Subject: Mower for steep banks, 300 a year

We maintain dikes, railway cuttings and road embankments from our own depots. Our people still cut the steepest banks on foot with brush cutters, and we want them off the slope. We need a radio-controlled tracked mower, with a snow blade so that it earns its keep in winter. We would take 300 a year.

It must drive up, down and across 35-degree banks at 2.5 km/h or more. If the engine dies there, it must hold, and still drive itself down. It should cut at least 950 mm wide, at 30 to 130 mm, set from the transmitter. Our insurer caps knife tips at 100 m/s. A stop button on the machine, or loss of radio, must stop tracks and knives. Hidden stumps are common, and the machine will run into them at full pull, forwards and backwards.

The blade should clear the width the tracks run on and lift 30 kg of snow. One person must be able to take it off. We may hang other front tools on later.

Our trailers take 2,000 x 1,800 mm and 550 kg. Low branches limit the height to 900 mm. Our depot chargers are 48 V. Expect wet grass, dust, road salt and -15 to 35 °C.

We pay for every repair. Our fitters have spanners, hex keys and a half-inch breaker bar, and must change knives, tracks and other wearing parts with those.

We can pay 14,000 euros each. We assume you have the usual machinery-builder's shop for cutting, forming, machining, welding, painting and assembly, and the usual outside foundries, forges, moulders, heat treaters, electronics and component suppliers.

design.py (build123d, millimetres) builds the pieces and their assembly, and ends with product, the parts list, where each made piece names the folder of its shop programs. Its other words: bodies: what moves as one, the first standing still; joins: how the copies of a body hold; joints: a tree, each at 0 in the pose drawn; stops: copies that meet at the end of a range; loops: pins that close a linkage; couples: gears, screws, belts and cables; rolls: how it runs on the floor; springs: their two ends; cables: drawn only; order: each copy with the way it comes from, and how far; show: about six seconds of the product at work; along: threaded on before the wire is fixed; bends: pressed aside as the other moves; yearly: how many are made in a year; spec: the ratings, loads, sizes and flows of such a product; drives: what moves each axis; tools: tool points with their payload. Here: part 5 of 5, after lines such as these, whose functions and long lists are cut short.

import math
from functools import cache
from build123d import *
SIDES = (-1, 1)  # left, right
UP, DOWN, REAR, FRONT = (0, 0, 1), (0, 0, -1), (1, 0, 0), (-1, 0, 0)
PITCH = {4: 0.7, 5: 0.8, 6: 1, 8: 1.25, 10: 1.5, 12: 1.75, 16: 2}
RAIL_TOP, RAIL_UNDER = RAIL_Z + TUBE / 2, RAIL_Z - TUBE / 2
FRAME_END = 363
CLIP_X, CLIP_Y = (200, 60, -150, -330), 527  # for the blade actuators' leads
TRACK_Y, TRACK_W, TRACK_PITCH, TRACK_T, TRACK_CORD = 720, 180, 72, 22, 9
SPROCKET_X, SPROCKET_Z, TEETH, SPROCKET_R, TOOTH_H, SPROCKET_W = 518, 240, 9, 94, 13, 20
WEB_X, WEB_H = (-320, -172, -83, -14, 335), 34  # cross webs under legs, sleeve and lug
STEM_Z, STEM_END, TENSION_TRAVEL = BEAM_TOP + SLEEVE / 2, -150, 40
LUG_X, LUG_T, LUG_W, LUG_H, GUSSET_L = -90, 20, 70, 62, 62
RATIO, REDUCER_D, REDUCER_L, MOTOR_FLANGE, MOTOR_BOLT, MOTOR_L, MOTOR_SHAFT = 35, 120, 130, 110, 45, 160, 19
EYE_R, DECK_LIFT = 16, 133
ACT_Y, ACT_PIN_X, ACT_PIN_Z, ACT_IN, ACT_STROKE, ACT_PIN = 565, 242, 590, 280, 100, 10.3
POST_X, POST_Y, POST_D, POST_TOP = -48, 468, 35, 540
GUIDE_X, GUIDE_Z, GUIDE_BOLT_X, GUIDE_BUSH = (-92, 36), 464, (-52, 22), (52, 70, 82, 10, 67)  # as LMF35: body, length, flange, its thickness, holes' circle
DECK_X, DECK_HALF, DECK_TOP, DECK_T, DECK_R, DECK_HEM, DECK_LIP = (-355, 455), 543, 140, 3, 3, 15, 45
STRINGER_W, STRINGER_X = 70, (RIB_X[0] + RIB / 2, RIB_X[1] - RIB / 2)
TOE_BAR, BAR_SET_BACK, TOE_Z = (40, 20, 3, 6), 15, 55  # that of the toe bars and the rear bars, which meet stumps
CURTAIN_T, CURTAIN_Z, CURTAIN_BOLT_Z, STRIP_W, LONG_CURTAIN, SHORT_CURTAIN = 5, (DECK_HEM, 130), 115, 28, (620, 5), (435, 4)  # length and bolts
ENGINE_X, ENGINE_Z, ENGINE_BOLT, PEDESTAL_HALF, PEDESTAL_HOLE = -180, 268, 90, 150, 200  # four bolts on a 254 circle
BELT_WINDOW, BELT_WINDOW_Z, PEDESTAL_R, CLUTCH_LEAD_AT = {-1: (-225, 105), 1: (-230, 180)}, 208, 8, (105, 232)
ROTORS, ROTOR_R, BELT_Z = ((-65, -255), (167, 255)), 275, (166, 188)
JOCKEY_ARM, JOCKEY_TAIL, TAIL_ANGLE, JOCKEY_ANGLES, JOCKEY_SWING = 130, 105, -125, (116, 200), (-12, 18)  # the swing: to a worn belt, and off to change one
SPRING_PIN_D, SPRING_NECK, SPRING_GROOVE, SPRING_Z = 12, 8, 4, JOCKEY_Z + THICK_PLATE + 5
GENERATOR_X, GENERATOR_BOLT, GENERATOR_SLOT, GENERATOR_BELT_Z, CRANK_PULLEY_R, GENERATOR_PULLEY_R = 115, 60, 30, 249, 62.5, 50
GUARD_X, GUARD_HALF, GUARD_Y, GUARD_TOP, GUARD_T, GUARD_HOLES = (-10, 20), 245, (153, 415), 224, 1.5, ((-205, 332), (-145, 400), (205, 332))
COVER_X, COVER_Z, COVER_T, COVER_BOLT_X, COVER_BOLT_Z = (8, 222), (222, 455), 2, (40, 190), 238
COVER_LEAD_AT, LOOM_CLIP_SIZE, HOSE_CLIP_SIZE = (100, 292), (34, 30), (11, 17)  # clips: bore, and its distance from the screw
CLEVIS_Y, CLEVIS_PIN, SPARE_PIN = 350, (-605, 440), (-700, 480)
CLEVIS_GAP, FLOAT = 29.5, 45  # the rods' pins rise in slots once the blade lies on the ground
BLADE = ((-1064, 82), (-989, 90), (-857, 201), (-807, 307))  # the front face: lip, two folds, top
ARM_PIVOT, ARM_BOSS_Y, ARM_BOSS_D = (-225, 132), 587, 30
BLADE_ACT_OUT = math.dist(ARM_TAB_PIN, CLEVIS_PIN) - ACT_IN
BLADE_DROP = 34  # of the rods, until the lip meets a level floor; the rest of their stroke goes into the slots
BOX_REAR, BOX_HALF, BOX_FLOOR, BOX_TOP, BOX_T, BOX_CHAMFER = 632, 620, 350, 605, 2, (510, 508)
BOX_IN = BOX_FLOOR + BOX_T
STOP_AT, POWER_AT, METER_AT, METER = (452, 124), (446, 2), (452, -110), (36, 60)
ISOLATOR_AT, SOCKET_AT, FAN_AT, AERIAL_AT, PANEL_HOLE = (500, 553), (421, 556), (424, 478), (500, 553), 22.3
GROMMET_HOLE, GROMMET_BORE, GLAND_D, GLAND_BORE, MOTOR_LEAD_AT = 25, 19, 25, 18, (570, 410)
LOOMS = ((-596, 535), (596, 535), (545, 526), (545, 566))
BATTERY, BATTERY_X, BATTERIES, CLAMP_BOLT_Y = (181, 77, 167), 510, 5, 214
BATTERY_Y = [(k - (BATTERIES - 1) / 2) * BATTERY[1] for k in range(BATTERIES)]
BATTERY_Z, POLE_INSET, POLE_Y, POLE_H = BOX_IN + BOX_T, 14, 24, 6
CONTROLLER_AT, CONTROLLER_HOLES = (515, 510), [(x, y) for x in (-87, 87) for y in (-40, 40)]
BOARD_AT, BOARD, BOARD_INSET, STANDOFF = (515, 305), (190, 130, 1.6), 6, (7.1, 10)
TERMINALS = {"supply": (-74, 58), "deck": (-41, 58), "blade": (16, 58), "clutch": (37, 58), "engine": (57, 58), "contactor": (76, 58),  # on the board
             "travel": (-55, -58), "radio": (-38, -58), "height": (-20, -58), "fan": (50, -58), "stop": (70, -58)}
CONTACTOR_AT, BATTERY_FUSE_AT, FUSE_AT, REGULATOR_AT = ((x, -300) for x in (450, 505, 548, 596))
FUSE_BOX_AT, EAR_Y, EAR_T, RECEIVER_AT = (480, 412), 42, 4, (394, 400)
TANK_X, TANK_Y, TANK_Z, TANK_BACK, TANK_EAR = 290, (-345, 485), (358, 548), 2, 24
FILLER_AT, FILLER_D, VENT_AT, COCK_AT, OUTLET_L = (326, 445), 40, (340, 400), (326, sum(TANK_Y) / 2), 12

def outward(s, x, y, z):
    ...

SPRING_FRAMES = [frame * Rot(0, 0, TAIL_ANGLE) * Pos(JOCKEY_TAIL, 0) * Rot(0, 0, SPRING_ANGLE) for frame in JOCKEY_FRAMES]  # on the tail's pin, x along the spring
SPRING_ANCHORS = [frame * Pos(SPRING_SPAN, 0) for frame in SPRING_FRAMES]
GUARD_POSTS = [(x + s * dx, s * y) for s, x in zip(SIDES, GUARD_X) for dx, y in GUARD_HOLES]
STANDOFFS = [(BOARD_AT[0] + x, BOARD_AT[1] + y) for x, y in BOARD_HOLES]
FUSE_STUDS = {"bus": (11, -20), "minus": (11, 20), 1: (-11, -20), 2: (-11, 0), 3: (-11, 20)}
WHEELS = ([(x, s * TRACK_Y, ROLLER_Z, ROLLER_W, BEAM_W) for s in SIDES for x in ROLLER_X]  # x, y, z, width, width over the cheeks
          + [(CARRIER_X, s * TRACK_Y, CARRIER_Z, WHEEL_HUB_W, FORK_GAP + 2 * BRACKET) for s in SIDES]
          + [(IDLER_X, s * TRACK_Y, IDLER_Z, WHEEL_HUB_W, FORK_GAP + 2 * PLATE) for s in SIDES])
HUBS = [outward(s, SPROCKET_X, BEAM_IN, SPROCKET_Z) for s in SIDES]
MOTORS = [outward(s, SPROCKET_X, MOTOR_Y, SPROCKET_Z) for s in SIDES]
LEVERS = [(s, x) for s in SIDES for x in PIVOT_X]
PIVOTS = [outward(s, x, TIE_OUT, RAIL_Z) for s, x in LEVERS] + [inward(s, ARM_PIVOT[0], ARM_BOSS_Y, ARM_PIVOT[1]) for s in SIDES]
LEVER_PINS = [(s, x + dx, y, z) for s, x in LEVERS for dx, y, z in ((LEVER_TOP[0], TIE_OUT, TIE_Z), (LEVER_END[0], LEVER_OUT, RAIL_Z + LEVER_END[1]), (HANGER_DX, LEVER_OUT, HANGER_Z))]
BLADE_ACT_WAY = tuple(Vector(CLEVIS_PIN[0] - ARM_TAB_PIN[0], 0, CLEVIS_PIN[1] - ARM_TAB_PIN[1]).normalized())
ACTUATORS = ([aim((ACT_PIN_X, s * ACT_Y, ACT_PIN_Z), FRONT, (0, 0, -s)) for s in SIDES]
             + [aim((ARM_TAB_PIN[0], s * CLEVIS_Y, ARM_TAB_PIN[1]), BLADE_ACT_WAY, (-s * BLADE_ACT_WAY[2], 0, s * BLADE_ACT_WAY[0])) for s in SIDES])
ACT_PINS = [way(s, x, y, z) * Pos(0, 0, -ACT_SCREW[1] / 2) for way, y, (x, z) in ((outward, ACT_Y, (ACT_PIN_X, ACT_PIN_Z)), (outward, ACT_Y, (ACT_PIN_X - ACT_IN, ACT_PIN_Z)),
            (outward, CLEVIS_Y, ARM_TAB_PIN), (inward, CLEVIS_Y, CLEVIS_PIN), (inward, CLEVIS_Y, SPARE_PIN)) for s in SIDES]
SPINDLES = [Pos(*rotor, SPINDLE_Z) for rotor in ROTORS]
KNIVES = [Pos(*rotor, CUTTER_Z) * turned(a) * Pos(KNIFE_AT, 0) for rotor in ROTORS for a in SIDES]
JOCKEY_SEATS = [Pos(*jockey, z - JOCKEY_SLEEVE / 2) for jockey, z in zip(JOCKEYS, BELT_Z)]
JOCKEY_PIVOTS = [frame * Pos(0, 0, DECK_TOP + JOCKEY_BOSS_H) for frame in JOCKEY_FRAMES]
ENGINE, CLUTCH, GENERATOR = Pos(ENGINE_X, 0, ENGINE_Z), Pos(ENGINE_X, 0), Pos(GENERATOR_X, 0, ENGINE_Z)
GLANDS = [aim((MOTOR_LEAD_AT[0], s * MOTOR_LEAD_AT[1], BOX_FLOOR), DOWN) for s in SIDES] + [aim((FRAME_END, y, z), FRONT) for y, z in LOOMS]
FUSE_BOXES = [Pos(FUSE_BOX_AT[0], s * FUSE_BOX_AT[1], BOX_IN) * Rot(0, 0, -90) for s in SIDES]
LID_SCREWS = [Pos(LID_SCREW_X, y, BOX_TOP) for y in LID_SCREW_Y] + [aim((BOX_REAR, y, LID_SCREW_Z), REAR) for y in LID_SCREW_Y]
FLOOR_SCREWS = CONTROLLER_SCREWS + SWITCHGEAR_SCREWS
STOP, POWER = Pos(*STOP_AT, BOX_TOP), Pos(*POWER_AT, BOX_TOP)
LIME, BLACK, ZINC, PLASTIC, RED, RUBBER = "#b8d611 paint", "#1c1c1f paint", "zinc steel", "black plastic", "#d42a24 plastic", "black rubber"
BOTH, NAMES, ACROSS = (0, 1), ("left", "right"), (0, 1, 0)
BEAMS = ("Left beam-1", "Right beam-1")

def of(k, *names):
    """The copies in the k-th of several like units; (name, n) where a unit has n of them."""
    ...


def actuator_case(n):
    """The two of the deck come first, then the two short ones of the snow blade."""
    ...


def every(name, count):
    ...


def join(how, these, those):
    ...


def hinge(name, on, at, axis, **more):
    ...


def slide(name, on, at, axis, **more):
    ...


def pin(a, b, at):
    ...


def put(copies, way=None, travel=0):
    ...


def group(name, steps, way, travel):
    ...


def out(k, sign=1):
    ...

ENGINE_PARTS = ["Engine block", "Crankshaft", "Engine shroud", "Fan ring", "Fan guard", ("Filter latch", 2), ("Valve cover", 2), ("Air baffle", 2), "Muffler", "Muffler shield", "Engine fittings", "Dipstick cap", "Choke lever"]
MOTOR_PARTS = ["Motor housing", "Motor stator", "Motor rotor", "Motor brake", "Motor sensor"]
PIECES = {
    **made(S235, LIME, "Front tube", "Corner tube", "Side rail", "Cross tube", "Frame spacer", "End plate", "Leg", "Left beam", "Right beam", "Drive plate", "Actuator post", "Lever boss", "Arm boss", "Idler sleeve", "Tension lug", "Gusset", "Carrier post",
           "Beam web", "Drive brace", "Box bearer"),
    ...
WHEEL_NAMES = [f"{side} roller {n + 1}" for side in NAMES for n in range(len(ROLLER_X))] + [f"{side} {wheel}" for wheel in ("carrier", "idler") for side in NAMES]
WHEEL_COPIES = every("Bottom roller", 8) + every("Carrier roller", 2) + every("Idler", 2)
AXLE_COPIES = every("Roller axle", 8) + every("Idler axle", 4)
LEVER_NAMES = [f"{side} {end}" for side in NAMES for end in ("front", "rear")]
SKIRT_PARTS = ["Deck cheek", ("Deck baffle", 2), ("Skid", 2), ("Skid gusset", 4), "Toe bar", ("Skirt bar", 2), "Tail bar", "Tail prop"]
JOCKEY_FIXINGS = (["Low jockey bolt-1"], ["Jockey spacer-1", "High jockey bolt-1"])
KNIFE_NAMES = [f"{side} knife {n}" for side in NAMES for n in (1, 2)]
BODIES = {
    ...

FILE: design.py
    **{f"{NAMES[k]} jockey arm": of(k, "Jockey arm", "Jockey hub", ("Jockey bush", 2), "Spring pin", "Jockey post") + JOCKEY_FIXINGS[k] for k in BOTH},
    "snow blade": of(0, "Snow blade", ("Blade arm", 2), ("Arm bolt", 2), ("Arm nut", 2), ("Push arm", 2), "Arm tube", ("Arm plug", 2), ("Arm tab", 2)) + of(2, ("Pivot bush", 2)),
    **{f"{NAMES[k]} blade float": of(6 + k, "Actuator pin", "Pin nut") for k in BOTH},
    "stop button": ["Stop button head-1"],
}
for k in BOTH:
    BODIES[f"{NAMES[k]} lift actuator"] += of(k, "Actuator pin", "Pin nut")
    BODIES[f"{NAMES[k]} blade actuator"] += of(4 + k, "Actuator pin", "Pin nut")

# Welds are MAG fillets, laid before the powder coat and dressed flush at the tube spacers; the tank's are TIG and tight
JOINS = [
    *join("weld", ["Front tube-1"], every("Corner tube", 2)),
    *join("weld", ["Deck pan-1"], of(0, ("Deck rib", 2), ("Stringer", 2), "Pedestal", ("Hanger boss", 4), ("Hanger gusset", 4), ("Guard post", len(GUARD_POSTS)))), *join("press", ["Deck pan-1"], every("Hatch nut", 4)),
    *join("weld", ["Pedestal-1"], of(0, ("Deck rib", 2), "Pedestal front", "Pedestal rear")), *join("weld", every("Stringer", 2), every("Deck rib", 2)), ["Clutch pin-1", "Hatch cover-1", "weld"],
    *join("weld", ["Cross tube-1"], of(2, ("Frame spacer", 4)) + of(0, ("Drive brace", 2), ("Box bearer", 2))), *join("press", ["Cross tube-1"], every("Cross tube plug", 2)),
    *join("weld", ["Generator cover-1"], every("Cover end", 2)),
    *join("weld", ["Deck pan-1"], of(0, *SKIRT_PARTS, ("Jockey boss", 2), ("Spring post", 2))), *join("weld", ["Deck cheek-1"], of(0, "Toe bar", "Skirt bar")), ["Skirt bar-2", "Skid-2", "weld"],
    *join("weld", ["Tail bar-1"], ["Deck baffle-1", "Tail prop-1"]),
    *join("weld", every("Blade arm", 2), ["Snow blade-1"]), *join("weld", of(0, ("Arm tab", 2), ("Push arm", 2)), ["Arm tube-1"]), *join("press", ["Arm tube-1"], every("Arm plug", 2)),
    *join("weld", ["Box body-1"], of(0, "Left wall", "Right wall", "Battery tray")),
    *join("weld", ["Tank shell-1"], of(0, ("Tank end", 2), ("Tank baffle", 2), "Tank back", ("Tank outlet", 2), "Filler neck")), *join("weld", ["Tank back-1"], of(0, ("Tank end", 2), ("Tank baffle", 2))),
    *join("press", ["Box body-1"], of(0, ("Lid nut", len(LID_SCREWS)), ("Floor nut", len(FLOOR_SCREWS)), ("Clamp nut", 2), ("Tank nut", 4), ("Standoff", len(STANDOFFS)))),
    ["Grommet-1", "Pedestal front-1", "snap"], ["Grommet-2", "Generator cover-1", "snap"], ["Voltmeter-1", "Lid-1", "snap"], ["Battery pad-1", "Battery clamp-1", "glue"], ["Tray liner-1", "Battery tray-1", "glue"],
    ["Receiver-1", "Box body-1", "glue"],  # on double-sided foam tape
]
for k in BOTH:
    JOINS += [
        *join("weld", of(k, "Side rail"), of(k, "Corner tube", "End plate", ("Leg", 2), "Actuator post", ("Lever boss", 2))),
        *join("weld", of(k, "Side rail"), of(2 * k, ("Frame spacer", 2)) + of(6 + k, ("Frame spacer", 2))), *join("weld", ["Front tube-1"], of(2 * k + 1, ("Frame spacer", 2))),
        *join("weld", of(k, "Corner strut"), of(k, "Strut spacer")), *join("press", of(k, "Deck rib"), every("Rib plug", 4)[k::2]),
        *join("weld", [BEAMS[k]], of(k, ("Leg", 2), "Drive plate", "Arm boss", "Idler sleeve", "Tension lug", ("Gusset", 2), ("Carrier post", 2), ("Beam web", len(WEB_X)))),
        *join("weld", of(k, "Drive plate"), of(k, "Drive brace")), *join("snap", of(k, ("Rail clip", len(CLIP_X))), of(k, "Side rail")),
        *join("weld", of(k, "Stringer"), of(k, "Post foot", ("Hanger gusset", 2))), *[[boss, gusset, "weld"] for boss, gusset in zip(of(k, ("Hanger boss", 2)), of(k, ("Hanger gusset", 2)))],
        *join("weld", [f"{NAMES[k].title()} wall-1"], of(k, "Seal ledge")), *join("glue", of(k, "Seal ledge"), of(k, "Lid seal")),
        *join("weld", of(2 * k + 1, "Leg"), ["Cross tube-1"] + of(k, "Drive plate")), *join("weld", of(k, "Tension lug"), of(k, ("Gusset", 2))),
        *join("weld", of(k, "Fork bridge"), of(k, ("Fork plate", 2), "Fork stem")), *join("weld", of(k, "Fork stem"), of(k, "Stem cap")),
        *join("weld", of(k, "Tie bar"), of(k, ("Tie ear", 2))), *join("weld", of(k, "Guide plate"), of(k, "Guide foot")), *join("weld", of(k, "Cutter hub"), of(k, "Knife carrier")),
        *join("weld", of(k, "Corner wrap"), of(k, "Rail pad", "Nose pad")), *join("weld", of(k, "Nose pad"), of(k, ("Clevis ear", 2))),
        *join("press", of(k, "Drive hub"), of(k, ("Hub outer ring", 2), "Shaft seal")), *join("press", of(k, "Sprocket shaft"), of(k, ("Hub inner ring", 2))), *join("snap", of(k, "Circlip"), of(k, "Sprocket shaft")),
        *join("press", of(k, "Spindle housing"), of(2 * k + 1, "Spindle outer ring")), *join("press", of(k, "Spindle shaft"), of(k, ("Spindle inner ring", 2))),
        *join("press", of(k, "Push arm"), of(4 + k, "Pivot bush")), *join("weld", of(k, "Tank baffle"), of(k, "Feed tube")),
        *join("weld", of(k, "Skid"), of(k, ("Skid gusset", 2))), *[[boss, gusset, "weld"] for boss, gusset in zip(of(k, ("Hanger boss", 2)), of(k, ("Skid gusset", 2)))],
        *join("weld", of(k, "Jockey arm"), of(k, "Jockey hub", "Spring pin")), *join("press", of(k, "Jockey hub"), of(k, ("Jockey bush", 2))),
    ]
for n in range(len(WHEELS)):
    JOINS += join("press", [WHEEL_COPIES[n]], of(n, ("Wheel outer ring", 2))) + join("press", [AXLE_COPIES[n]], of(n, ("Wheel inner ring", 2)))
for n in range(len(LEVERS)):
    JOINS += join("press", of(n, "Lift lever"), of(n, "Pivot bush") + of(3 * n, "Link bush")) + join("press", of(n, "Lift link"), of(n, ("Link bush", 3))[1:])


def point(place):
    return [round(v, 3) for v in place.position]


# Levers, links, tie bars, actuator cases and the snow blade have no range of their own: their loops give it to them.
JOINTS = [
    slide("deck", "frame", (POST_X, POST_Y, GUIDE_Z), UP, range=[0, DECK_LIFT]),
    hinge("snow blade", "frame", (ARM_PIVOT[0], 0, ARM_PIVOT[1]), ACROSS),
    hinge("crankshaft", "deck", point(ENGINE), DOWN),
    hinge("generator", "deck", point(GENERATOR), DOWN),
    slide("stop button", "frame", point(STOP), DOWN, range=[0, 5], holds_by=["Stop button head-1", "Stop button body-1"]),
]
TENSION_TURN = 360 * TENSION_TRAVEL / PITCH[16]  # from tight to slack, to change a track; the bolt also goes forward as the track wears
LOOPS, COUPLES, STOPS, DRIVES, SPRINGS = [], [], [], [], []
for k, side in enumerate(NAMES):
    bolt, clevis = (LUG_X, SIDES[k] * TRACK_Y, STEM_Z), (CLEVIS_PIN[0], SIDES[k] * CLEVIS_Y, CLEVIS_PIN[1])
    JOINTS += [
        hinge(f"{side} sprocket", "frame", point(HUBS[k]), (0, -1, 0)),
        hinge(f"{side} rotor", "frame", point(MOTORS[k]), (0, -1, 0)),
        {**hinge(f"{side} tension screw", "frame", bolt, REAR, range=[0, TENSION_TURN]), "type": "screw", "pitch": PITCH[16]},
        slide(f"{side} fork", "frame", bolt, REAR, range=[0, TENSION_TRAVEL], after={f"{side} tension screw": TENSION_TURN}, holds_by=of(k, "Stem cap", "Tension bolt")),
        hinge(f"{side} lift actuator", "frame", point(ACTUATORS[k]), ACROSS),
        slide(f"{side} lift rod", f"{side} lift actuator", point(ACTUATORS[k]), FRONT, range=[0, ACT_STROKE]),
        hinge(f"{side} blade actuator", "snow blade", point(ACTUATORS[2 + k]), ACROSS),
        slide(f"{side} blade rod", f"{side} blade actuator", point(ACTUATORS[2 + k]), BLADE_ACT_WAY, range=[-math.floor(BLADE_ACT_OUT), math.floor(ACT_STROKE - BLADE_ACT_OUT)],
              after={f"{name} blade float.slide": 0 for name in NAMES}),  # the hanging blade keeps the pins at the foot of their slots
        {**slide(f"{side} blade float", "frame", clevis, UP, range=[0, FLOAT], holds_by="load"), "type": "turn-slide", "about": list(ACROSS)},  # a pin in two slots: the ground lifts it
        hinge(f"{side} spindle", "deck", point(SPINDLES[k]), DOWN),
        hinge(f"{side} jockey arm", "deck", point(JOCKEY_PIVOTS[k]), UP, range=list(JOCKEY_SWING), holds_by="load"),  # the spring pulls it against the belt
        hinge(f"{side} jockey", f"{side} jockey arm", point(JOCKEY_SEATS[k]), DOWN),
    ]
    for n in (2 * k, 2 * k + 1):
        JOINTS += [hinge(f"{LEVER_NAMES[n]} lever", "frame", point(PIVOTS[n]), (0, -1, 0)),
                   hinge(f"{LEVER_NAMES[n]} link", f"{LEVER_NAMES[n]} lever", point(outward(*LEVER_PINS[3 * n + 1])), ACROSS),
                   hinge(KNIFE_NAMES[n], f"{side} spindle", point(KNIVES[n]), DOWN, holds_by="load")]
        LOOPS += [pin(f"{LEVER_NAMES[n]} link", "deck", point(outward(*LEVER_PINS[3 * n + 2])))]
    JOINTS += [hinge(f"{side} tie bar", f"{side} front lever", point(outward(*LEVER_PINS[6 * k])), ACROSS)]
    LOOPS += [pin(f"{side} tie bar", f"{side} rear lever", point(outward(*LEVER_PINS[6 * k + 3]))),
              pin(f"{side} lift rod", f"{side} tie bar", (ACT_PIN_X - ACT_IN, SIDES[k] * ACT_Y, ACT_PIN_Z)),
              pin(f"{side} blade rod", f"{side} blade float", clevis)]
    SPRINGS += [{"copy": f"Jockey spring-{k + 1}", "from": [f"{side} jockey arm", point(Pos(0, 0, SPRING_Z) * SPRING_FRAMES[k])], "to": ["deck", point(Pos(0, 0, SPRING_Z) * SPRING_ANCHORS[k])]}]
    belt = f"{side.title()} cutter belt-1"
    # The clutch is drawn engaged: without current its pulley is braked and the cutters stand while the engine runs
    COUPLES += [{"follows": f"{side} rotor", "drive": f"{side} sprocket", "ratio": RATIO, "between": of(k, "Reducer input", "Reducer output"), "unit": True},
                {"follows": f"{side} spindle", "drive": "crankshaft", "between": of(k, "Spindle pulley") + ["Clutch rotor-1"], "belt": belt},
                {"follows": f"{side} jockey", "drive": "crankshaft", "between": of(k, "Jockey wheel") + ["Clutch rotor-1"], "belt": belt}]
    COUPLES += [{"follows": name, "drive": f"{side} sprocket", "between": [wheel] + of(k, "Sprocket"), "belt": f"Track-{k + 1}"} for name, wheel in zip(WHEEL_NAMES, WHEEL_COPIES) if side in name]
    STOPS += [{"joint": f"{side} fork", "at": TENSION_TRAVEL, "between": of(k, "Fork bridge", "Idler sleeve")},
              *[{"joint": f"{side} blade float.slide", "at": at, "between": of(6 + k, "Actuator pin") + of(2 * k, "Clevis ear")} for at in (0, FLOAT)]]
    # 4.8 N m x 35 x 0.94 at 36 A holds 35 degrees of slope; the peak is at the controller's 60 A. 3.3 km/h on the batteries, 3.9 on the generator.
    # The actuators' "brake" is their self-locking screw
    DRIVES += [{"joint": f"{side} sprocket", "by": of(k, "Motor stator", "Motor rotor"), "rated": 158, "peak": 263, "speed": 514, "brake": True},
               {"joint": f"{side} lift rod", "by": of(k, "Actuator body", "Actuator rod"), "rated": 3000, "peak": 3600, "speed": 5, "brake": True},
               {"joint": f"{side} blade rod", "by": of(k, "Short actuator body") + of(2 + k, "Actuator rod"), "rated": 3000, "peak": 3600, "speed": 5, "brake": True}]
JOINTS += [hinge(name, name.replace("idler", "fork") if "idler" in name else "frame", wheel[:3], (0, -1, 0)) for name, wheel in zip(WHEEL_NAMES, WHEELS)]
COUPLES += [{"follows": "generator", "drive": "crankshaft", "between": ["Generator rotor-1", "Crank pulley-1"], "belt": "Generator belt-1"}]
DRIVES += [{"joint": "crankshaft", "by": ["Engine block-1", "Crankshaft-1"], "rated": 48, "peak": 55, "speed": 21600}]


def bearing(n, place):
    return of(n, f"{place} inner ring", f"{place} outer ring")


def wheel_steps(n):
    return [put(AXLE_COPIES[n]), put(bearing(2 * n, "Wheel"), out(0), 40), put(WHEEL_COPIES[n], out(1), 150), put(bearing(2 * n + 1, "Wheel"), out(1), 40),
            *[put(of(2 * n + a, "Support ring"), out(a), 20) for a in BOTH]]


def axle_bolts(n):
    return [put(of(2 * n + a, "Axle bolt"), out(a), 40) for a in BOTH]


def frame_steps(k):
    steps = [put(of(k, "Corner tube"), out(k), 100), put(of(k, "Side rail"), REAR, 100), put(of(k, ("Lever boss", 2)), out(k), 80), put(of(k, "End plate"), REAR, 30), put(of(k, ("Leg", 2)), out(k), 120), put(of(k, "Actuator post"), out(k), 50),
             put(of(k, ("Frame spacer", 4)), UP, 60), put(of(6 + k, ("Frame spacer", 2)), out(k), 60)]
    beam = [put(BEAMS[k]), put(of(k, ("Beam web", len(WEB_X))), DOWN, 150), put(of(k, "Arm boss"), out(k, -1), 160), put(of(k, "Idler sleeve"), UP, 30), put(of(k, "Tension lug"), UP, 30), put(of(k, ("Gusset", 2)), UP, 80), put(of(k, ("Carrier post", 2)), UP, 80)]
    return steps + group(f"{NAMES[k]} beam", beam, out(k), 200) + [put(of(k, "Drive plate"), REAR, 120)]


def running_gear_steps(k):
    side, steps = NAMES[k], [put(of(k, "Tension bolt"), REAR, 90), put(of(k, "Tension nut"), FRONT, 55)]
    for n in (*range(4 * k, 4 * k + 4), 8 + k):
        steps += group(WHEEL_NAMES[n], wheel_steps(n), DOWN if n < 8 else UP, 150) + axle_bolts(n)
    fork = [put(of(k, "Fork stem")), put(of(k, "Stem cap"), REAR, 30), put(of(k, "Fork bridge"), FRONT, 30), put(of(k, ("Fork plate", 2)), FRONT, 30), *group(f"{side} idler", wheel_steps(10 + k), FRONT, 200), *axle_bolts(10 + k)]
    hub = [put(of(k, "Sprocket shaft")), put(bearing(2 * k, "Hub"), out(k, -1), 80), put(of(k, "Circlip"), out(k, -1), 60), put(of(k, "Drive hub"), out(k), 120), put(bearing(2 * k + 1, "Hub"), out(k), 80),
           put(of(k, "Shaft seal"), out(k), 60), put(of(k, ("Drive key", 2)), REAR, 80)]
    motor = [put(of(k, *MOTOR_PARTS)), put(of(k, "Motor key"), REAR, 80)]
    return steps + [
        *group(f"{side} fork", fork, FRONT, 250),
        *group(f"{side} hub", hub, out(k), 120), put(of(k, "Reducer housing", "Reducer output", "Reducer input"), out(k, -1), 80), put(of(k, ("Hub bolt", 4)), out(k), 60),
        *group(f"{side} motor", motor, out(k, -1), 60), put(of(k, ("Motor screw", 4)), out(k, -1), 250),
        put(of(k, "Sprocket"), out(k), 80), put(of(k, "End washer"), out(k), 20), put(of(k, "End bolt"), out(k), 40), {"put": of(k, "Track"), "in_place": "wound"}]  # an endless track, levered on with the fork slack


def spindle_steps(k):
    side = NAMES[k]
    spindle = [put(of(k, "Spindle housing")), put(bearing(2 * k + 1, "Spindle"), UP, 30), *group(f"{side} shaft", [put(of(k, "Spindle shaft")), put(bearing(2 * k, "Spindle"), DOWN, 70)], DOWN, 130),
               put(of(k, ("Spindle key", 2)), REAR, 60)]
    cutter = [put(of(k, "Cutter hub")), put(of(k, "Knife carrier"), DOWN, 30), put(of(k, ("Knife", 2)), DOWN, 30), put(of(k, ("Knife sleeve", 2)), DOWN, 30), put(of(k, ("Knife bolt", 2)), DOWN, 50), put(of(k, ("Knife nut", 2)), UP, 40)]
    return [*group(f"{side} spindle", spindle, DOWN, 200), put(of(k, ("Spindle bolt", 4)), UP, 80), put(of(k, "Spindle pulley"), UP, 80), put(of(2 + k, "End washer"), UP, 20), put(of(2 + k, "End bolt"), UP, 40),
            *group(f"{side} cutter", cutter, DOWN, 100), put(of(4 + k, "End washer"), DOWN, 60), put(of(4 + k, "End bolt"), DOWN, 60)]


def jockey_steps(k):
    """The left arm is lowered beside the pedestal and slid in through the belt window."""
    *spacer, bolt = JOCKEY_FIXINGS[k]
    arm = [put(of(k, "Jockey arm")), put(of(k, "Jockey hub", "Spring pin"), UP, 30), put(of(2 * k, "Jockey bush"), DOWN, 20), put(of(2 * k + 1, "Jockey bush"), UP, 20),
           *[put(copy, UP, 20) for copy in spacer], put(of(k, "Jockey post", "Jockey wheel"), UP, 30), put(bolt, UP, 60)]
    return [{"group": f"{NAMES[k]} jockey", "steps": arm}, {"put": [f"@{NAMES[k]} jockey"], "path": [[0, 0, 2], [0, -140, 0], [0, 0, 200]] if k == 0 else [[0, 0, 200]]}, put(of(k, "Jockey screw"), UP, 50)]


def curtain_steps(curtain, strip, first, count, way):
    """way: the side on which its nuts lie."""
    bolts, nuts = (every(name, first + count)[first:] for name in ("Curtain bolt", "Curtain nut"))
    return [put(curtain, FRONT, 20), put(strip, FRONT, 20), put(bolts, (-way, 0, 0), 40), {"put": nuts, "path": [[70 * way, 0, 0], [0, 0, -130]]}]


DECK_STEPS = [
    put("Deck pan-1"), put(of(0, ("Guard post", len(GUARD_POSTS)), ("Hatch nut", 4), ("Jockey boss", 2), ("Spring post", 2)), UP, 30), put(of(0, "Deck cheek", ("Deck baffle", 2), "Tail prop"), DOWN, 130), put(of(0, "Toe bar", "Skirt bar", "Tail bar"), DOWN, 60),
    *[put(of(k, name), out(k), 60) for name in (("Hanger boss", 2), "Skid", ("Skid gusset", 2)) for k in BOTH], put("Skirt bar-2", REAR, 70), put(every("Deck rib", 2), UP, 100), put(every("Stringer", 2), UP, 100),
    put(of(0, ("Post foot", 2), ("Hanger gusset", 4)), UP, 80), *group("pedestal", [put("Pedestal-1"), put("Pedestal front-1", FRONT, 30), put("Pedestal rear-1", REAR, 30)], UP, 150),
    put("Grommet-1", FRONT, 20), *[put(of(k, ("Rib plug", 2)), out(k), 60) for k in BOTH],
    *curtain_steps("Curtain-1", "Curtain strip-1", 0, LONG_CURTAIN[1], 1), *curtain_steps("Curtain-2", "Curtain strip-2", LONG_CURTAIN[1], LONG_CURTAIN[1], -1),
    *curtain_steps("Short curtain-1", "Short strip-1", 2 * LONG_CURTAIN[1], SHORT_CURTAIN[1], 1), *jockey_steps(0), *jockey_steps(1),
    *group("engine", [put(of(0, *ENGINE_PARTS)), put("Crank key-1", REAR, 200), put("Crank pulley-1", DOWN, 120), put(of(0, "Clutch rotor", "Clutch field"), DOWN, 100), put("End washer-7", DOWN, 20), put("Crank bolt-1", DOWN, 50)], UP, 150),
    put(every("Engine bolt", 4), DOWN, 260), put(of(0, "Generator housing", "Generator rotor"), UP, 60), put(every("Generator bolt", 4), UP, 200),
    *spindle_steps(0), *spindle_steps(1),
    *[{"put": [belt], "in_place": "wound"} for belt in of(0, "Generator belt", "Right cutter belt", "Left cutter belt")],  # endless belts, passed under the clutch through the open hatch
    *[{"put": of(k, "Jockey spring"), "in_place": "opened"} for k in BOTH],  # stretched and hooked over their pins
    *group("hatch", [put("Hatch cover-1"), put("Clutch pin-1", UP, 30)], DOWN, 150), put(every("Hatch bolt", 4), DOWN, 30),
    *[{"put": of(k, "Belt guard"), "path": [[0, 0, 62], list(Vector(out(k)) * 400)]} for k in BOTH], put("Loom clip-1", UP, 30), put(every("Guard bolt", len(GUARD_POSTS)), UP, 30),
]


def actuator_pin(n):
    way = Vector(ACT_PINS[n].z_axis.direction)
    return [put(of(n, "Actuator pin"), way, 70), put(of(n, "Pin nut"), -way, 20)]


def lift_steps(k):
    side = NAMES[k]
    steps = [*group(f"{side} guide", [put(of(k, "Guide plate")), put(of(k, "Guide foot"), DOWN, 30), put(of(k, "Guide bush"), UP, 70), put(of(k, ("Guide screw", 4)), UP, 30)], UP, 100),
             put(of(k, "Guide shim"), DOWN, 60), put(of(k, ("Guide bolt", 2)), out(k), 80), put(of(k, "Guide post"), UP, 340), put(of(k, "Foot bolt"), DOWN, 50), put(of(k, "Post washer"), UP, 20), put(of(6 + k, "End bolt"), UP, 40)]
    for n in (2 * k, 2 * k + 1):
        link = [put(of(n, "Lift link")), put(of(n, ("Link bush", 3))[1:], out(k, -1), 30)]
        lever = [put(of(n, "Lift lever")), put(of(n, "Pivot bush") + of(3 * n, "Link bush"), out(k, -1), 30), *group(f"{LEVER_NAMES[n]} link", link, out(k), 30), put(of(3 * n + 1, "Link screw"), out(k), 40)]
        steps += [*group(f"{LEVER_NAMES[n]} lever", lever, UP, 500), put(of(n, "Pivot screw"), out(k), 35), put(of(3 * n + 2, "Link screw"), out(k), 30)]  # with the deck raised, a key reaches it over the track beam
    return steps + [*group(f"{side} tie bar", [put(of(k, "Tie bar")), put(of(k, ("Tie ear", 2)), UP, 40)], UP, 100), put(of(6 * k, "Link screw") + of(6 * k + 3, "Link screw"), out(k), 40),
                    put(actuator_case(k) + of(k, "Actuator rod"), UP, 80), *actuator_pin(k), *actuator_pin(2 + k)]


def bracket_steps(k):
    bracket = [put(of(k, "Corner wrap")), put(of(k, "Rail pad", "Nose pad"), UP, 30), put(of(k, ("Clevis ear", 2)), UP, 30),
               *group(f"{NAMES[k]} strut", [put(of(k, "Corner strut")), put(of(k, "Strut spacer"), out(k), 30)], DOWN, 80), put(of(k, "Strut bolt"), out(k), 60), put(of(k, "Strut nut"), out(k, -1), 30)]
    return [*group(f"{NAMES[k]} bracket", bracket, UP, 100), put(of(k, ("Frame bolt", 4)), UP, 90), put(of(k, ("Frame nut", 4)), DOWN, 30), *actuator_pin(8 + k)]


def panel_steps(name, worked, way):
    return [put(of(0, f"{name} body", f"{name} {worked}"), way, 40), put(f"{name} nut-1", [-v for v in way], 20), put(f"{name} contacts-1", [-v for v in way], 20)]


BLADE_STEPS = [*group("snow blade", [put("Snow blade-1"), put(every("Blade arm", 2), REAR, 100)], FRONT, 300), *[step for k in BOTH for step in (put(of(k, "Arm bolt"), out(k), 42), put(of(k, "Arm nut"), out(k, -1), 30))]]
LIFT_FRAME_STEPS = [put("Arm tube-1"), *[put(of(k, name), out(k), 260) for name in ("Arm tab", "Push arm", "Arm plug") for k in BOTH],
                    *[step for k in BOTH for step in (put(of(4 + k, "Pivot bush"), out(k), 30), put(actuator_case(2 + k) + of(2 + k, "Actuator rod"), UP, 100), *actuator_pin(4 + k))]]
BOX_STEPS = [
    put("Box body-1"), put(of(0, ("Floor nut", len(FLOOR_SCREWS)), ("Clamp nut", 2), ("Standoff", len(STANDOFFS))), DOWN, 30), put(every("Tank nut", 4), REAR, 20), put(of(0, ("Lid nut", 5)), DOWN, 20), put(of(1, ("Lid nut", 5)), FRONT, 20),
    put("Battery tray-1", UP, 300), *[step for k in BOTH for step in group(f"{NAMES[k]} wall", [put(f"{NAMES[k].title()} wall-1"), put(of(k, "Seal ledge"), out(k, -1), 30)], out(k), 40)],
    put("Tray liner-1", UP, 300), put(every("Lid seal", 2), (0.6, 0, 0.8), 30), put(every("Gland", 2), DOWN, 20), put(every("Gland nut", 2), UP, 20), put(every("Gland", len(GLANDS))[2:], FRONT, 20),
    *[{"put": of(2 + n, "Gland nut"), "path": [[60, 0, 0], [0, -y / 10, 0], [0, 0, 200]]} for n, (y, _) in enumerate(LOOMS)],
    put("Fan-1", out(1), 60), *[step for k, screws in enumerate(("Fan screw", "Vent screw")) for step in (put(of(k, "Fan filter"), out(k), 20), put(every(screws, 4), out(k), 60), put(of(k, ("Fan nut", 4)), out(k, -1), 20))],
    *panel_steps("Isolator", "key", out(0)),
    put("Charging socket-1", out(0), 40), put("Socket nut-1", out(1), 40), put("Aerial-1", out(1), 30), put("Aerial nut-1", out(0), 20),
]
TANK_STEPS = [put("Tank shell-1"), put("Tank outlet-1", DOWN, 20), put(["Tank outlet-2", "Filler neck-1"], UP, 20),
              *[step for k in BOTH for step in group(f"{NAMES[k]} baffle", [put(of(k, "Tank baffle")), put(of(k, "Feed tube"), out(k, -1), 20)], REAR, 80)],
              *[put(of(k, "Tank end"), out(k), 20) for k in BOTH], put("Tank back-1", REAR, 20), put("Fuel cock-1", DOWN, 30), put(["Vent valve-1", "Filler cap-1"], UP, 30)]
LID_STEPS = [put("Lid-1"), *panel_steps("Stop button", "head", UP), *panel_steps("Power button", "cap", UP), put("Voltmeter-1", UP, 40)]

DECK_PATH = [[0, 0, -138], [190, 0, 0], [0, 0, -600]]  # the chassis is lowered over the deck, and steps round the engine's nose

ORDER = [
    put("Front tube-1"), *frame_steps(0), *frame_steps(1), put("Cross tube-1", REAR, 300), put(of(2, ("Frame spacer", 4)), UP, 200), put(of(0, ("Drive brace", 2), ("Box bearer", 2)), REAR, 60),
    *[put(of(k, "Cross tube plug"), out(k), 30) for k in BOTH], put(every("Rail clip", 2 * len(CLIP_X)), UP, 20),
    *running_gear_steps(0), *running_gear_steps(1),
    *group("box", BOX_STEPS, UP, 200), put(every("Box bolt", 4), REAR, 30), {"put": of(2, ("Frame bolt", 4)), "path": [[0, 0, 75], [60, 0, 0], [0, 0, 220]]}, put(of(2, ("Frame nut", 4)), DOWN, 30),
    *group("tank", TANK_STEPS, FRONT, 100), put(every("Tank bolt", 4), FRONT, 100),
    put(of(0, ("Motor controller", 2), "Contactor", "Battery fuse", "Main fuse", "Charge regulator", "Branch fuses", "Starter fuses", "Receiver", "Control board"), UP, 100), put(of(0, ("Floor screw", len(FLOOR_SCREWS)), ("Board screw", len(STANDOFFS))), UP, 100),
    *[put(battery, UP, 260) for battery in every("Battery", BATTERIES)], put(every("Clamp spacer", 2), UP, 100),
    *group("battery clamp", [put("Battery clamp-1"), put("Battery pad-1", DOWN, 20)], UP, 100), put(every("Clamp bolt", 2), UP, 200),
    *group("lid", LID_STEPS, UP, 260), put(of(0, ("Lid screw", 5)), UP, 30), put(of(1, ("Lid screw", 5)), REAR, 30),
    *bracket_steps(0), *bracket_steps(1), *group("lift frame", LIFT_FRAME_STEPS, DOWN, 500), *[put(of(4 + k, "Pivot screw"), out(k, -1), 100) for k in BOTH], *actuator_pin(6), *actuator_pin(7),
    {"group": "deck", "steps": DECK_STEPS}, {"put": ["@deck"], "path": DECK_PATH}, *lift_steps(0), *lift_steps(1),
    *group("generator cover", [put("Generator cover-1"), put("Cover end-1", FRONT, 30), put("Cover end-2", REAR, 30), put("Grommet-2", out(1), 20)], UP, 420), put(every("Hose clip", 2), out(1), 20),
    *[put(of(k, ("Cover bolt", 2)), out(k), 30) for k in BOTH], *BLADE_STEPS,
]


def lead(d, finish, *points):
    """A cable through points (x, y, z) on the frame, or (x, y, z, body)."""
    at = [Vector(*p[:3]) for p in points]
    ways = [(b - a).normalized() * (30 if (b - a).length > 300 else 1) for a, b in zip(at, at[1:])]  # long runs are tied straight
    ways = [(a + b).normalized() for a, b in zip(ways[:1] + ways, ways + ways[-1:])]
    return {"d": d, "finish": finish, "through": [[p[3] if len(p) > 3 else "frame", list(p[:3]), [round(v, 3) for v in way]] for p, way in zip(points, ways)]}


def on(body, *points):
    return [(*p, body) for p in points]


def pole(battery, sign):
    return BATTERY_X - BATTERY[0] / 2 + POLE_INSET, BATTERY_Y[battery] + sign * POLE_Y, BATTERY_Z + BATTERY[2] + POLE_H


def terminal(name, dx=0):
    """From a terminal of the board outward and up."""
    (x, y), z = TERMINALS[name], BOX_FLOOR + STANDOFF[1] + BOARD[2]
    x, y, way = BOARD_AT[0] + x + dx, BOARD_AT[1] + y, math.copysign(1, y)
    return [(x, y, z), (x, y + 14 * way, z + 25), (x, y + 14 * way, z + 55)]


def through_wall(loom, dy=0, dz=0):
    y, z = LOOMS[loom]
    return [(FRAME_END + dx, y + dy, z + dz) for dx in (36, 18, -14, -32)]


def through_floor(s, dx, dy):
    return [(MOTOR_LEAD_AT[0] + dx, s * (MOTOR_LEAD_AT[1] + dy), BOX_FLOOR + dz) for dz in (36, 18, -14, -32)]


def through_clip(dx, dz):
    """From the slack loop beside the tank through the deck's P-clip."""
    x, y, z = GUARD_POSTS[-1][0] - LOOM_CLIP_SIZE[1] + dx, GUARD_POSTS[-1][1], GUARD_TOP + BOX_T + LOOM_CLIP_SIZE[0] / 2 + dz
    return on("deck", (x + 8, y + 85, z + 35), (x, y + 30, z), (x, y + 10, z), (x, y - 10, z), (x, y - 24, z))


def stud(k, name):
    """The top of a stud of the left (48 V) or the right (12 V) fuse box, and a point above it."""
    x, y, _ = (FUSE_BOXES[k] * Pos(*FUSE_STUDS[name], 0)).position
    return [(round(x), round(y), BOX_IN + 34), (round(x), round(y), BOX_IN + 60)]


def controller(s, n):
    return CONTROLLER_AT[0] + 58, s * (CONTROLLER_AT[1] + 20 * (n - 2)), BOX_IN + 60


def holder(at, side):
    """The top of a stud of a fuse holder or of the regulator's shunt."""
    return at[0], at[1] + 22 * side, BOX_IN + 34


def isolator(rail, side):
    """A stud of the isolator's lower (48 V) or upper (12 V) pole, and a point in front of it."""
    x, y, z = ISOLATOR_AT[0] + 12 * side, 54 - BOX_HALF, ISOLATOR_AT[1] + (10 if rail == 12 else -10)
    return [(x, y, z), (x, y + 30, z)]


def across_box(s, x, z):
    """From the board along the box to the gland of side s."""
    return [(x + 50, 410, z - 40), (x + 55, 500, z), (440, 575, 535)] if s > 0 else [(x + 25, 370, z - 25), (x, 290, z), (x, -380, z), (x + 45, -480, z), (440, -560, 520)]


def both(joint, value):
    return {f"{side} {joint}": value for side in NAMES}


def drive(turns):
    return {"roll": turns * TEETH * TRACK_PITCH, **both("sprocket", 360 * turns)}


PLUS, MINUS, POSITIVE, NEGATIVE = "red rubber", RUBBER, -1, 1  # leads, and the sides of a battery's poles
CONTACTOR_IN, CONTACTOR_OUT = ((CONTACTOR_AT[0] + dx, CONTACTOR_AT[1], BOX_IN + 76) for dx in (14, -14))
RADIO, STOP_CONTACTS = (*RECEIVER_AT, BOX_IN + 14), [(STOP_AT[0], STOP_AT[1] + dy, BOX_TOP - 47) for dy in (10, 0, -10)]
HOSE_AT = (PEDESTAL_HALF + COVER_T + BOX_T + HOSE_CLIP_SIZE[0] / 2, COVER_BOLT_Z + HOSE_CLIP_SIZE[1])

# The key of the two-pole isolator switches off both rails: nothing lies ahead of it but each battery's fuse and the regulator's shunt.
# 48 V rail, 125 A: batteries 2 to 5 in series, through the main fuse, the shunt, the isolator and the contactor; 16 mm2.
#   Track motors, 36 A rated and 60 A peak: one 60 A controller each, by a lead of 3 x 6 mm2 through the box's floor.
#   Their Hall sensors and brakes (0.6 A): two leads beside it. The controller switches the brake's minus; its plus comes through the stop button.
#   The branch fuses hang between isolator and contactor: generator (56 V, 70 A, 2 x 10 mm2) 80 A, charging socket 10 A, voltmeter and brakes 3 A.
#   The charge regulator works the generator's field by a lead of its own, and holds the current into the batteries to 6 A.
# 12 V rail, 150 A: battery 1, charged by the engine's coil, through its fuse and the isolator; its minus is tied to that of the 48 V rail. The starter fuses feed:
#   150 A: the starter motor, 120 A for seconds, by a pair of 16 mm2, which also carries the charging current.
#   30 A: the power button and the board; 4 mm2. The board has a fuse for each branch, and no two of its plugs are alike:
#     7.5 A twice: left lift actuator (5 A) on the reversing relays K1 and K2, right one on K3 and K4; leads of 2 x 1.5 mm2.
#       Their potentiometers come to the processor by two thin leads, and it stops the one that leads by 1 mm.
#     10 A: blade actuators (3 A each under the full blade), K5 and K6; leads of 2 x 1.5 mm2.
#     7.5 A: clutch (4 A), K7.  5 A: starter solenoid (3 A), K8, and contactor coil (0.5 A), K10. Ignition earth: the rest contact of K9.
#     3 A: relay coils, fan (0.2 A) and the 5 V rail.
#   The stop button's first contact breaks the supply of all relay coils: contactor and clutch drop and the ignition is earthed. Its second closes both brakes.
#   K11 holds itself through the first contact, so releasing the button starts nothing: the power button must be switched off and on.
# 5 V rail, 0.3 A: the board's regulator, for its processor, the potentiometers and the receiver. The processor passes the travel pulses
#   to the motor controllers only after both sticks have stood in neutral with the coils' supply on.
# A lead of several cores is drawn as one, without its lugs and plugs
CABLES = [
    *[lead(7, PLUS, (*pole(n, NEGATIVE)[:2], pole(n, NEGATIVE)[2] + 1), (*pole(n + 1, POSITIVE)[:2], pole(n, NEGATIVE)[2] + 1)) for n in range(1, BATTERIES - 1)],
    lead(7, PLUS, pole(1, POSITIVE), (450, -115, 542), (462, -215, 538), (505, -258, 490), (545, -274, 430), holder(FUSE_AT, 1)),
    lead(7, PLUS, holder(FUSE_AT, -1), (556, -322, 408), (588, -322, 408), holder(REGULATOR_AT, -1)),
    lead(7, PLUS, holder(REGULATOR_AT, 1), (592, -290, 435), (565, -365, 470), (530, -480, 530), *isolator(48, 1)[::-1]),
    lead(7, PLUS, *isolator(48, -1), (480, -380, 490), CONTACTOR_IN),
    lead(7, PLUS, CONTACTOR_OUT, (450, -345, 455), (530, -430, 450), controller(-1, 0)),
    lead(7, PLUS, CONTACTOR_OUT, (415, -265, 448), (404, -210, 440), (404, 210, 440), (440, 330, 470), (530, 435, 455), controller(1, 0)),
    lead(7, MINUS, pole(4, NEGATIVE), (415, 155, 535), (402, 100, 510), (402, -300, 505), (500, -450, 470), controller(-1, 1)),
    lead(7, MINUS, pole(4, NEGATIVE), (428, 215, 540), (424, 260, 520), (440, 350, 495), (520, 460, 465), controller(1, 1)),
    lead(7, PLUS, CONTACTOR_IN, (466, -335, 448), (464, -390, 440), *stud(0, "bus")[::-1]),
    lead(7, MINUS, controller(-1, 1), (550, -470, 445), (515, -435, 440), *stud(0, "minus")[::-1]),
    lead(6, RUBBER, (SOCKET_AT[0], 24 - BOX_HALF, SOCKET_AT[1]), (425, -560, 556), (470, -430, 500), *stud(0, 2)[::-1]),
    lead(3, RUBBER, (*METER_AT, BOX_TOP - 22), (455, -130, 562), (465, -230, 552), (498, -380, 480), *stud(0, 3)[::-1]),
    lead(3, PLUS, *stud(0, 3), (502, -380, 480), (478, -230, 552), (478, 60, 548), (456, 100, 545), STOP_CONTACTS[2]),
    lead(3, PLUS, STOP_CONTACTS[1], (464, 100, 540), (472, -230, 540), (540, -420, 490), (572, -530, 450), controller(-1, 4)),
    lead(3, PLUS, STOP_CONTACTS[1], (466, 150, 538), (472, 240, 535), (545, 440, 480), (572, 530, 450), controller(1, 4)),
    lead(7, PLUS, pole(0, POSITIVE), (438, -215, 535), (475, -252, 485), (502, -274, 430), holder(BATTERY_FUSE_AT, 1)),
    lead(7, PLUS, holder(BATTERY_FUSE_AT, -1), (510, -345, 450), (514, -470, 545), *isolator(12, 1)[::-1]),
    lead(7, PLUS, *isolator(12, -1), (450, -420, 560), (382, -280, 537), (382, 260, 537), (450, 400, 470), *stud(1, "bus")[::-1]),
    lead(7, MINUS, pole(0, NEGATIVE), (415, -110, 537), (395, -50, 524), (395, 260, 524), (480, 380, 490), *stud(1, "minus")[::-1]),
    lead(4, MINUS, *stud(1, "minus"), (530, 440, 445), controller(1, 1)),
    lead(4, PLUS, *stud(1, 2), (476, 380, 510), (470, 220, 550), (470, 100, 550), (462, 35, 538), (446, 12, 558)),
    lead(4, PLUS, *terminal("supply", 3), (420, 300, 500), (385, 180, 565), (390, 20, 560), (415, -8, 550), (446, -8, 558)),
    lead(4, MINUS, *terminal("supply", -3), (465, 392, 445), *stud(1, "minus")[::-1]),
    lead(4, RUBBER, *terminal("stop"), (540, 245, 510), (480, 248, 545), (458, 170, 543), STOP_CONTACTS[0]),
    lead(3, RUBBER, *terminal("fan"), (520, 240, 450), (420, 232, 420), (392, 190, 410), (392, -400, 410), (410, -540, 440), (FAN_AT[0], -598, FAN_AT[1] - 39)),
    lead(4, RUBBER, *terminal("contactor"), (540, 350, 450), (430, 270, 430), (404, 200, 395), (402, -250, 395), (CONTACTOR_AT[0] - 29, CONTACTOR_AT[1], 395)),
    lead(4, RUBBER, *terminal("radio"), (425, 280, 436), (398, 360, 405), RADIO),
    lead(2, RUBBER, RADIO, (400, 430, 420), (470, 555, 530), (AERIAL_AT[0], 590, AERIAL_AT[1]), (AERIAL_AT[0], BOX_HALF - 10, AERIAL_AT[1])),
    lead(3, RUBBER, *terminal("travel", 2), (420, 290, 425), (404, 430, 395), (412, 480, 385), (437, 510, 385)),
    lead(3, RUBBER, *terminal("travel", -2), (405, 225, 420), (378, 170, 395), (378, -420, 395), (400, -495, 385), (437, -510, 385)),
    lead(12, RUBBER, *stud(0, 1), (440, -365, 465), (395, -240, 480), (385, -100, 480), (385, 330, 480), (435, 460, 515), (432, 525, 526), *through_wall(2, -2.5), (290, 515, 495), (240, 480, 420),
         *through_clip(8, -5), *on("deck", (175, 255, 255), (115, 205, 283), *[(COVER_LEAD_AT[0], y, COVER_LEAD_AT[1] - 2.5) for y in (170, 135)], (100, 98, 335), (102, 82, 400), (GENERATOR_X - 10, 44, 422))),
    lead(3, RUBBER, (*REGULATOR_AT, BOX_IN + 32), (580, -305, 460), (440, -280, 475), (373, -200, 468), (373, 330, 468), (430, 460, 545), (432, 540, 566), *through_wall(3, 7), (282, 526, 535), (228, 488, 445),
         *through_clip(0, 8), *on("deck", (170, 258, 272), (115, 205, 293), *[(COVER_LEAD_AT[0], y, COVER_LEAD_AT[1] + 6) for y in (170, 135)], (112, 104, 345), (118, 84, 405), (GENERATOR_X + 4, 45, 422))),
    lead(14, RUBBER, *stud(1, 1), (462, 430, 500), (440, 518, 562), *through_wall(3, -1.8), (280, 513, 535), (224, 478, 440), *through_clip(-6, -5), *on("deck", (150, 270, 255), (40, 245, 330), (-30, 215, 380), (-70, 159, 390))),
    lead(5, RUBBER, *terminal("engine"), (520, 440, 490), (440, 535, 526), *through_wall(2, 6.2, 2), (288, 530, 490), (248, 492, 462), (224, 470, 380), *through_clip(9, 7),
         *on("deck", (165, 265, 270), (40, 235, 365), (-20, 205, 412), (-62, 152, 420))),
    lead(4, RUBBER, *terminal("clutch"), (510, 440, 480), (440, 535, 518), *through_wall(2, 5.5, -3.5), (292, 528, 478), (254, 490, 452), (226, 470, 370), *through_clip(-11, 6),
         *on("deck", (125, 270, 245), (-150, 240, 240), (-300, 190, 235), (-350, 135, 232), *[(STRINGER_X[0] + dx, *CLUTCH_LEAD_AT) for dx in (-16, 14)], (-265, 70, 225), (-237, 33, 221))),
    lead(11, RUBBER, *[(COCK_AT[0], COCK_AT[1] + dy, TANK_Z[0] - OUTLET_L - 13) for dy in (28, 80)], (300, 205, 335),  # fuel hose, 6 x 11, clamped at each end, in clips of its own away from the cables
         *on("deck", (250, 195, 275), *[(x + dx, *HOSE_AT) for x in COVER_BOLT_X[::-1] for dx in (16, -16)], (-100, 178, 258), (-195, 185, 290), (-215, 116, 315))),
]
for k, s in enumerate(SIDES):
    to_wall = [(470, 260, 460), *across_box(s, 385, 489)] if s > 0 else [(440, 235, 450), (392, 170, 489), *across_box(s, 385, 489)[2:]]
    CABLES += [
        lead(10, RUBBER, controller(s, 2), (572, s * 485, 450), (568, s * 440, 450), *through_floor(s, -3.5, 0), (SPROCKET_X + 50, s * 410, SPROCKET_Z + 22)),
        lead(5, RUBBER, controller(s, 3), (588, s * 500, 450), (586, s * 440, 445), *through_floor(s, 5.5, 2.7), (574, s * 370, 294), (SPROCKET_X + 33, s * 325, 280)),
        lead(4, RUBBER, controller(s, 4), (596, s * 510, 450), (592, s * 430, 445), *through_floor(s, 5, -3.2), (582, s * 350, 296), (565, s * 298, 280), (SPROCKET_X + 23, s * 294, 259)),
        lead(6, RUBBER, *terminal("deck", 5 * s), *across_box(s, 385, 500), *through_wall(k, 4 * s), (270, s * 594, 512), *on(f"{NAMES[k]} lift actuator", (205, s * 578, 525), (190, s * 570, 558))),
        lead(3, RUBBER, *terminal("height", 3 * s), *to_wall, *through_wall(k, 0, 6.5), (270, s * 594, 519), *on(f"{NAMES[k]} lift actuator", (210, s * 584, 531), (198, s * 578, 558))),
        lead(6, RUBBER, *terminal("blade", 3 * s), *across_box(s, 385, 458), *through_wall(k, -4 * s), (312, s * 570, 505), (305, s * 535, 470), (250, s * CLIP_Y, RAIL_TOP + 4), (-360, s * CLIP_Y, RAIL_TOP + 4), (-420, s * 490, 450),
             (-500, s * 440, 385), *on(f"{NAMES[k]} blade actuator", (-555, s * 310, 300), (-585, s * 262, 235), (-593, s * 255, 193))),
    ]

TRACK_PULL = 3070  # newtons, of both tracks at their rated torque

product = {
    "name": "Radio-controlled tracked slope mower with snow blade",
    "yearly": 300,
    "pieces": PIECES,
    "bodies": BODIES,
    "joins": JOINS,
    "joints": JOINTS,
    "loops": LOOPS,
    "couples": COUPLES,
    "stops": STOPS,
    "drives": DRIVES,
    "springs": SPRINGS,
    "bends": [[f"{side.title()} cutter belt-1", f"Jockey wheel-{k + 1}"] for k, side in enumerate(NAMES)],
    "cables": CABLES,
    "order": ORDER,
    "rolls": {"along": list(FRONT), "wheels": []},  # it runs on its tracks, which the sprockets drive: no wheel touches the floor
    "show": [{"move": {**both("lift rod", ACT_STROKE - 2), **both("blade rod", -42), **both("blade float.slide", 0)}, "seconds": 1.5},
             {"move": {**drive(1), "crankshaft": 1440}, "seconds": 1.5, "steady": True},
             {"move": {**both("lift rod", 20), **both("blade rod", BLADE_DROP), "crankshaft": 2880}, "seconds": 1.5, "steady": True},
             {"move": {**drive(2), "crankshaft": 4320}, "seconds": 1.5, "steady": True}],
    "tools": [{"on": "Snow blade-1", "at": [BLADE[1][0], 0, BLADE[1][1]], "payload_kg": 30}],  # snow
    "spec": {"grams": 420000, "volts": 48,
             "flows": [{"of": "petrol", "bar": 0.02, "in": [*FILLER_AT, TANK_Z[1] + 10], "out": [COCK_AT[0], COCK_AT[1] + 25, TANK_Z[0] - OUTLET_L - 13], "bore": 3.5}],
             "loads": [{"on": "Snow blade-1", "newtons": TRACK_PULL, "way": list(REAR), "at": [BLADE[1][0], 0, BLADE[1][1]]},
                       {"on": "Skirt bar-2", "newtons": TRACK_PULL, "way": list(FRONT), "at": [DECK_X[1] + TOE_BAR[0], ROTORS[1][1], DECK_HEM + TOE_BAR[1] / 2]}]},  # backing into a stump
}
